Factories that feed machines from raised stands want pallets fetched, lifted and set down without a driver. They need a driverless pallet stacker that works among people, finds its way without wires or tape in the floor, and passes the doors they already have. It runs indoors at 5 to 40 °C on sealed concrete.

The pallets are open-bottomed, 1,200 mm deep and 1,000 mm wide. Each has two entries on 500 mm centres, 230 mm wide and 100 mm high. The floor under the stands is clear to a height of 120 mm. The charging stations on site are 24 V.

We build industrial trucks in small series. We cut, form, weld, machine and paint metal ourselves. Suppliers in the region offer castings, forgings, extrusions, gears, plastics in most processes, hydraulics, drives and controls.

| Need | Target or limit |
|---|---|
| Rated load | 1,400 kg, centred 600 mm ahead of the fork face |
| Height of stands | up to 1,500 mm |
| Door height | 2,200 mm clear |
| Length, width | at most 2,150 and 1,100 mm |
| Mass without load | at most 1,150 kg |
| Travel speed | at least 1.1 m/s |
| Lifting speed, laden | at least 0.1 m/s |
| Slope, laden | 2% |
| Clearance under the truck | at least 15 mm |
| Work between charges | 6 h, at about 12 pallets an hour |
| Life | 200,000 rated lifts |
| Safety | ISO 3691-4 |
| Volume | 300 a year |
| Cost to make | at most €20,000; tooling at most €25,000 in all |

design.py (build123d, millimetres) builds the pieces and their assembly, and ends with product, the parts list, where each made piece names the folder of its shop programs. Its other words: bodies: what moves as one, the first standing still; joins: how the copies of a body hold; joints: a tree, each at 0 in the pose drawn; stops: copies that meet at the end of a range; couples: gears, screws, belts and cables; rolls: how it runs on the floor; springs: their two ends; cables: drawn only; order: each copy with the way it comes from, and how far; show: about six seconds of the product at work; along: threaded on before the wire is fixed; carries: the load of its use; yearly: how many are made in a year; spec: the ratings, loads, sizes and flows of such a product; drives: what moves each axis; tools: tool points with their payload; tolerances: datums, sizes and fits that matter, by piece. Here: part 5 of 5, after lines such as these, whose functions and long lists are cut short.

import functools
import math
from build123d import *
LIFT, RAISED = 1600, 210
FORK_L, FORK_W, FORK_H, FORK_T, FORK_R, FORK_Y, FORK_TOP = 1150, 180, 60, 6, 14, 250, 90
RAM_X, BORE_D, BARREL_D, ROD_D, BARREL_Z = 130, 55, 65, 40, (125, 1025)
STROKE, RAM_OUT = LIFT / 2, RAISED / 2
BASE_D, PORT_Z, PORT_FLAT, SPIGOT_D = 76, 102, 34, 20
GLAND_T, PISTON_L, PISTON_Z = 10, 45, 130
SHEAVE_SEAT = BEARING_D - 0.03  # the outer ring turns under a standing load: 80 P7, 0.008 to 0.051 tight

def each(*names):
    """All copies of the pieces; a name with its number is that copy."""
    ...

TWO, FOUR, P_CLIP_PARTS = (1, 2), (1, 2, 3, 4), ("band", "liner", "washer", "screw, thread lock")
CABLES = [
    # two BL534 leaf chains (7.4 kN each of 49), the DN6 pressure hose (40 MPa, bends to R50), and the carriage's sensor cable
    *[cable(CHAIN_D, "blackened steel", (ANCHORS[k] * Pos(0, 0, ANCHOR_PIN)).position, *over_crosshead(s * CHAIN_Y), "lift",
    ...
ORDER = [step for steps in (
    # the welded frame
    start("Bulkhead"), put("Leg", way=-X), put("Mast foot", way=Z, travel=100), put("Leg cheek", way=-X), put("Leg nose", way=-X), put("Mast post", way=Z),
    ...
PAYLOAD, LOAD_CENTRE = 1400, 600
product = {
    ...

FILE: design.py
    "rolls": {"along": [1, 0, 0], "driven_by": "traction",
              "wheels": [["traction", "Drive wheel tyre-1"], *[[f"load roller {k}", f"Load roller tyre-{k}"] for k in TWO],
                         *[[f"castor wheel {k}", f"Castor wheel-{k}"] for k in TWO]]},
    "drives": [
        {"joint": "traction", "by": ["Traction motor stator-1", "Traction motor rotor-1"], "rated": 130, "peak": 300, "speed": 600, "brake": True},  # 4.8 and 12 N m x 30 x 0.9; 1.3 m/s
        {"joint": "steering", "by": ["Steering motor-1", "Steering shaft-1"], "rated": 200, "peak": 400, "speed": 60},  # 1.27 N m x 40 x 5 x 0.85
        {"joint": "ram", "by": ["Cylinder barrel-1", "Piston-1"], "rated": 35600, "peak": 38000, "speed": 58, "brake": True},
        {"joint": "lidar head", "by": ["Lidar cap-1", "Lidar head-1"], "rated": 0.02, "peak": 0.05, "speed": 2880},  # 8 scans a second
        {"joint": "fan", "by": ["Fan frame-1", "Fan rotor-1"], "rated": 0.008, "peak": 0.016, "speed": 13800},
    ],
    "tools": [{"on": "Fork-1", "at": (-LOAD_CENTRE, 0, RAISED + FORK_TOP), "payload_kg": PAYLOAD}],
    "carries": [{"on": each("Fork"), "newtons": round(PAYLOAD * 9.81)}],
    # Rail             Source                                   Feeds
    # 24 V, 250 A      battery plug, isolator, 250 A fuse,      traction controller (three 25 mm2 phases to the motor, 75 A, 180 A peak), pump controller (two 25 mm2 cores to the pump motor, 125 A),
    #                  main contactor; 50 mm2                   steering drive (own 30 A fuse, 4 mm2; 4 mm2 cores and an encoder cable to the servo, 20 A): 220 A together. It lifts at creep speed only
    # 24 V, 15 A       isolator, 15 A fuse                      converter; precharge relay, which fills the drives' capacitors through 10 ohms before the main contactor closes
    # 24 V, 10 A       converter, switched on by the key        navigation computer (lidar, screen, radio, CAN to the drives and the battery), safety controller, the logic of the three drives, output board
    # 24 V, 4 A        output board, behind its stop relays     contactor coil 0.6 A; brake 1.3 A and lowering valve 0.9 A, each through a relay and a MOSFET of its own; ahead of the relays: sounder 0.2 A, fan 0.2 A
    # 24 V, 60 A       charging contacts, charge contactor,     battery, through the isolator; 10 mm2. The station bridges the two pilots, a loop from a test output of the safety controller to its input;
    #                  80 A fuse                                that closes the contactor only while the loop is made and the truck stands still, so the poles are dead at all other times
    # Inputs: motor encoder to the traction controller; servo encoder and both steering limits to the steering drive. To the safety controller: four stop buttons, three edges, the scanner,
    # speed and direction from the motor encoder's second output, the steering angle, the cylinder's pressure, the pilot loop, both lift limits, the mirror contacts of both contactors, the board's
    # read-back of its switched rail, brake and valve, and through the cable over the crosshead the two tip sensors, two heel sensors and the height sensor.
    # Speed: the scanner can't see the flanks, so the safety controller limits the wheel's speed by the steering angle, and picks the field (straight, left or right, long or short) by angle and speed.
    #   Steering angle to    5     15    30    90 degrees      The curved fields take in the strip that the inner flank will sweep. No flank moves sideways faster than 0.17 m/s;
    #   Wheel, at most       1.3   0.6   0.3   0.15 m/s        at full lock it stops in 17 mm, within the edge's 25. Forks first or raised, the limit is 0.3 m/s at most.
    # Load: the pressure weighs each pallet in the first 50 mm of lift. Over 1450 kg the pump loses its enable, the truck may not drive, and the forks only lower. The relief opens at 1570 kg.
    # Stops: the scanner brings the truck to rest by its motor, then takes the torque off the three drives, and opens both relay and MOSFET of the brake and of the valve; the contactor stays shut.
    # A button, an edge, overspeed or a wrong read-back does all that at once, and drops the stop relays, which opens the contactor too. All power studs wear boots, which are left out
    "cables": CABLES,
    "order": ORDER,
    "tolerances": {"together": [["Drive plate", "Drive cheek"]], "Chain sheave": {"features": [{"at": (SHEAVE_SEAT / 2, 0, 0), "size": [-0.021, 0.009], "ra": 1.6}]}},
    "show": [
        {"move": {"ram": -RAM_OUT, "lidar head": 360}, "seconds": 0.8},
        {"move": {"traction": -270, "lidar head": 900}, "seconds": 1.3},
        {"move": {"ram": STROKE - RAM_OUT, "lidar head": 1620}, "seconds": 2},
        {"move": {"ram": 0, "traction": 0, "lidar head": 2340}, "seconds": 1.8},
        {"move": {"steering": 70, "lidar head": 2700}, "seconds": 0.7},
        {"move": {"steering": 0, "lidar head": 2880}, "seconds": 0.6},
    ],
    "spec": {"size": [1925, 1000, 2137], "grams": 1000000, "volts": 24, "run_hours": 6, "loads": [{"in": "Cylinder barrel-1", "bar": 180}],
             "flows": [{"of": "oil", "bar": 180, "in": (RAM_X, 15 - PORT_FLAT, PORT_Z), "out": (RAM_X, 0, PISTON_Z + RAM_OUT / 2), "bore": 6}]},
}
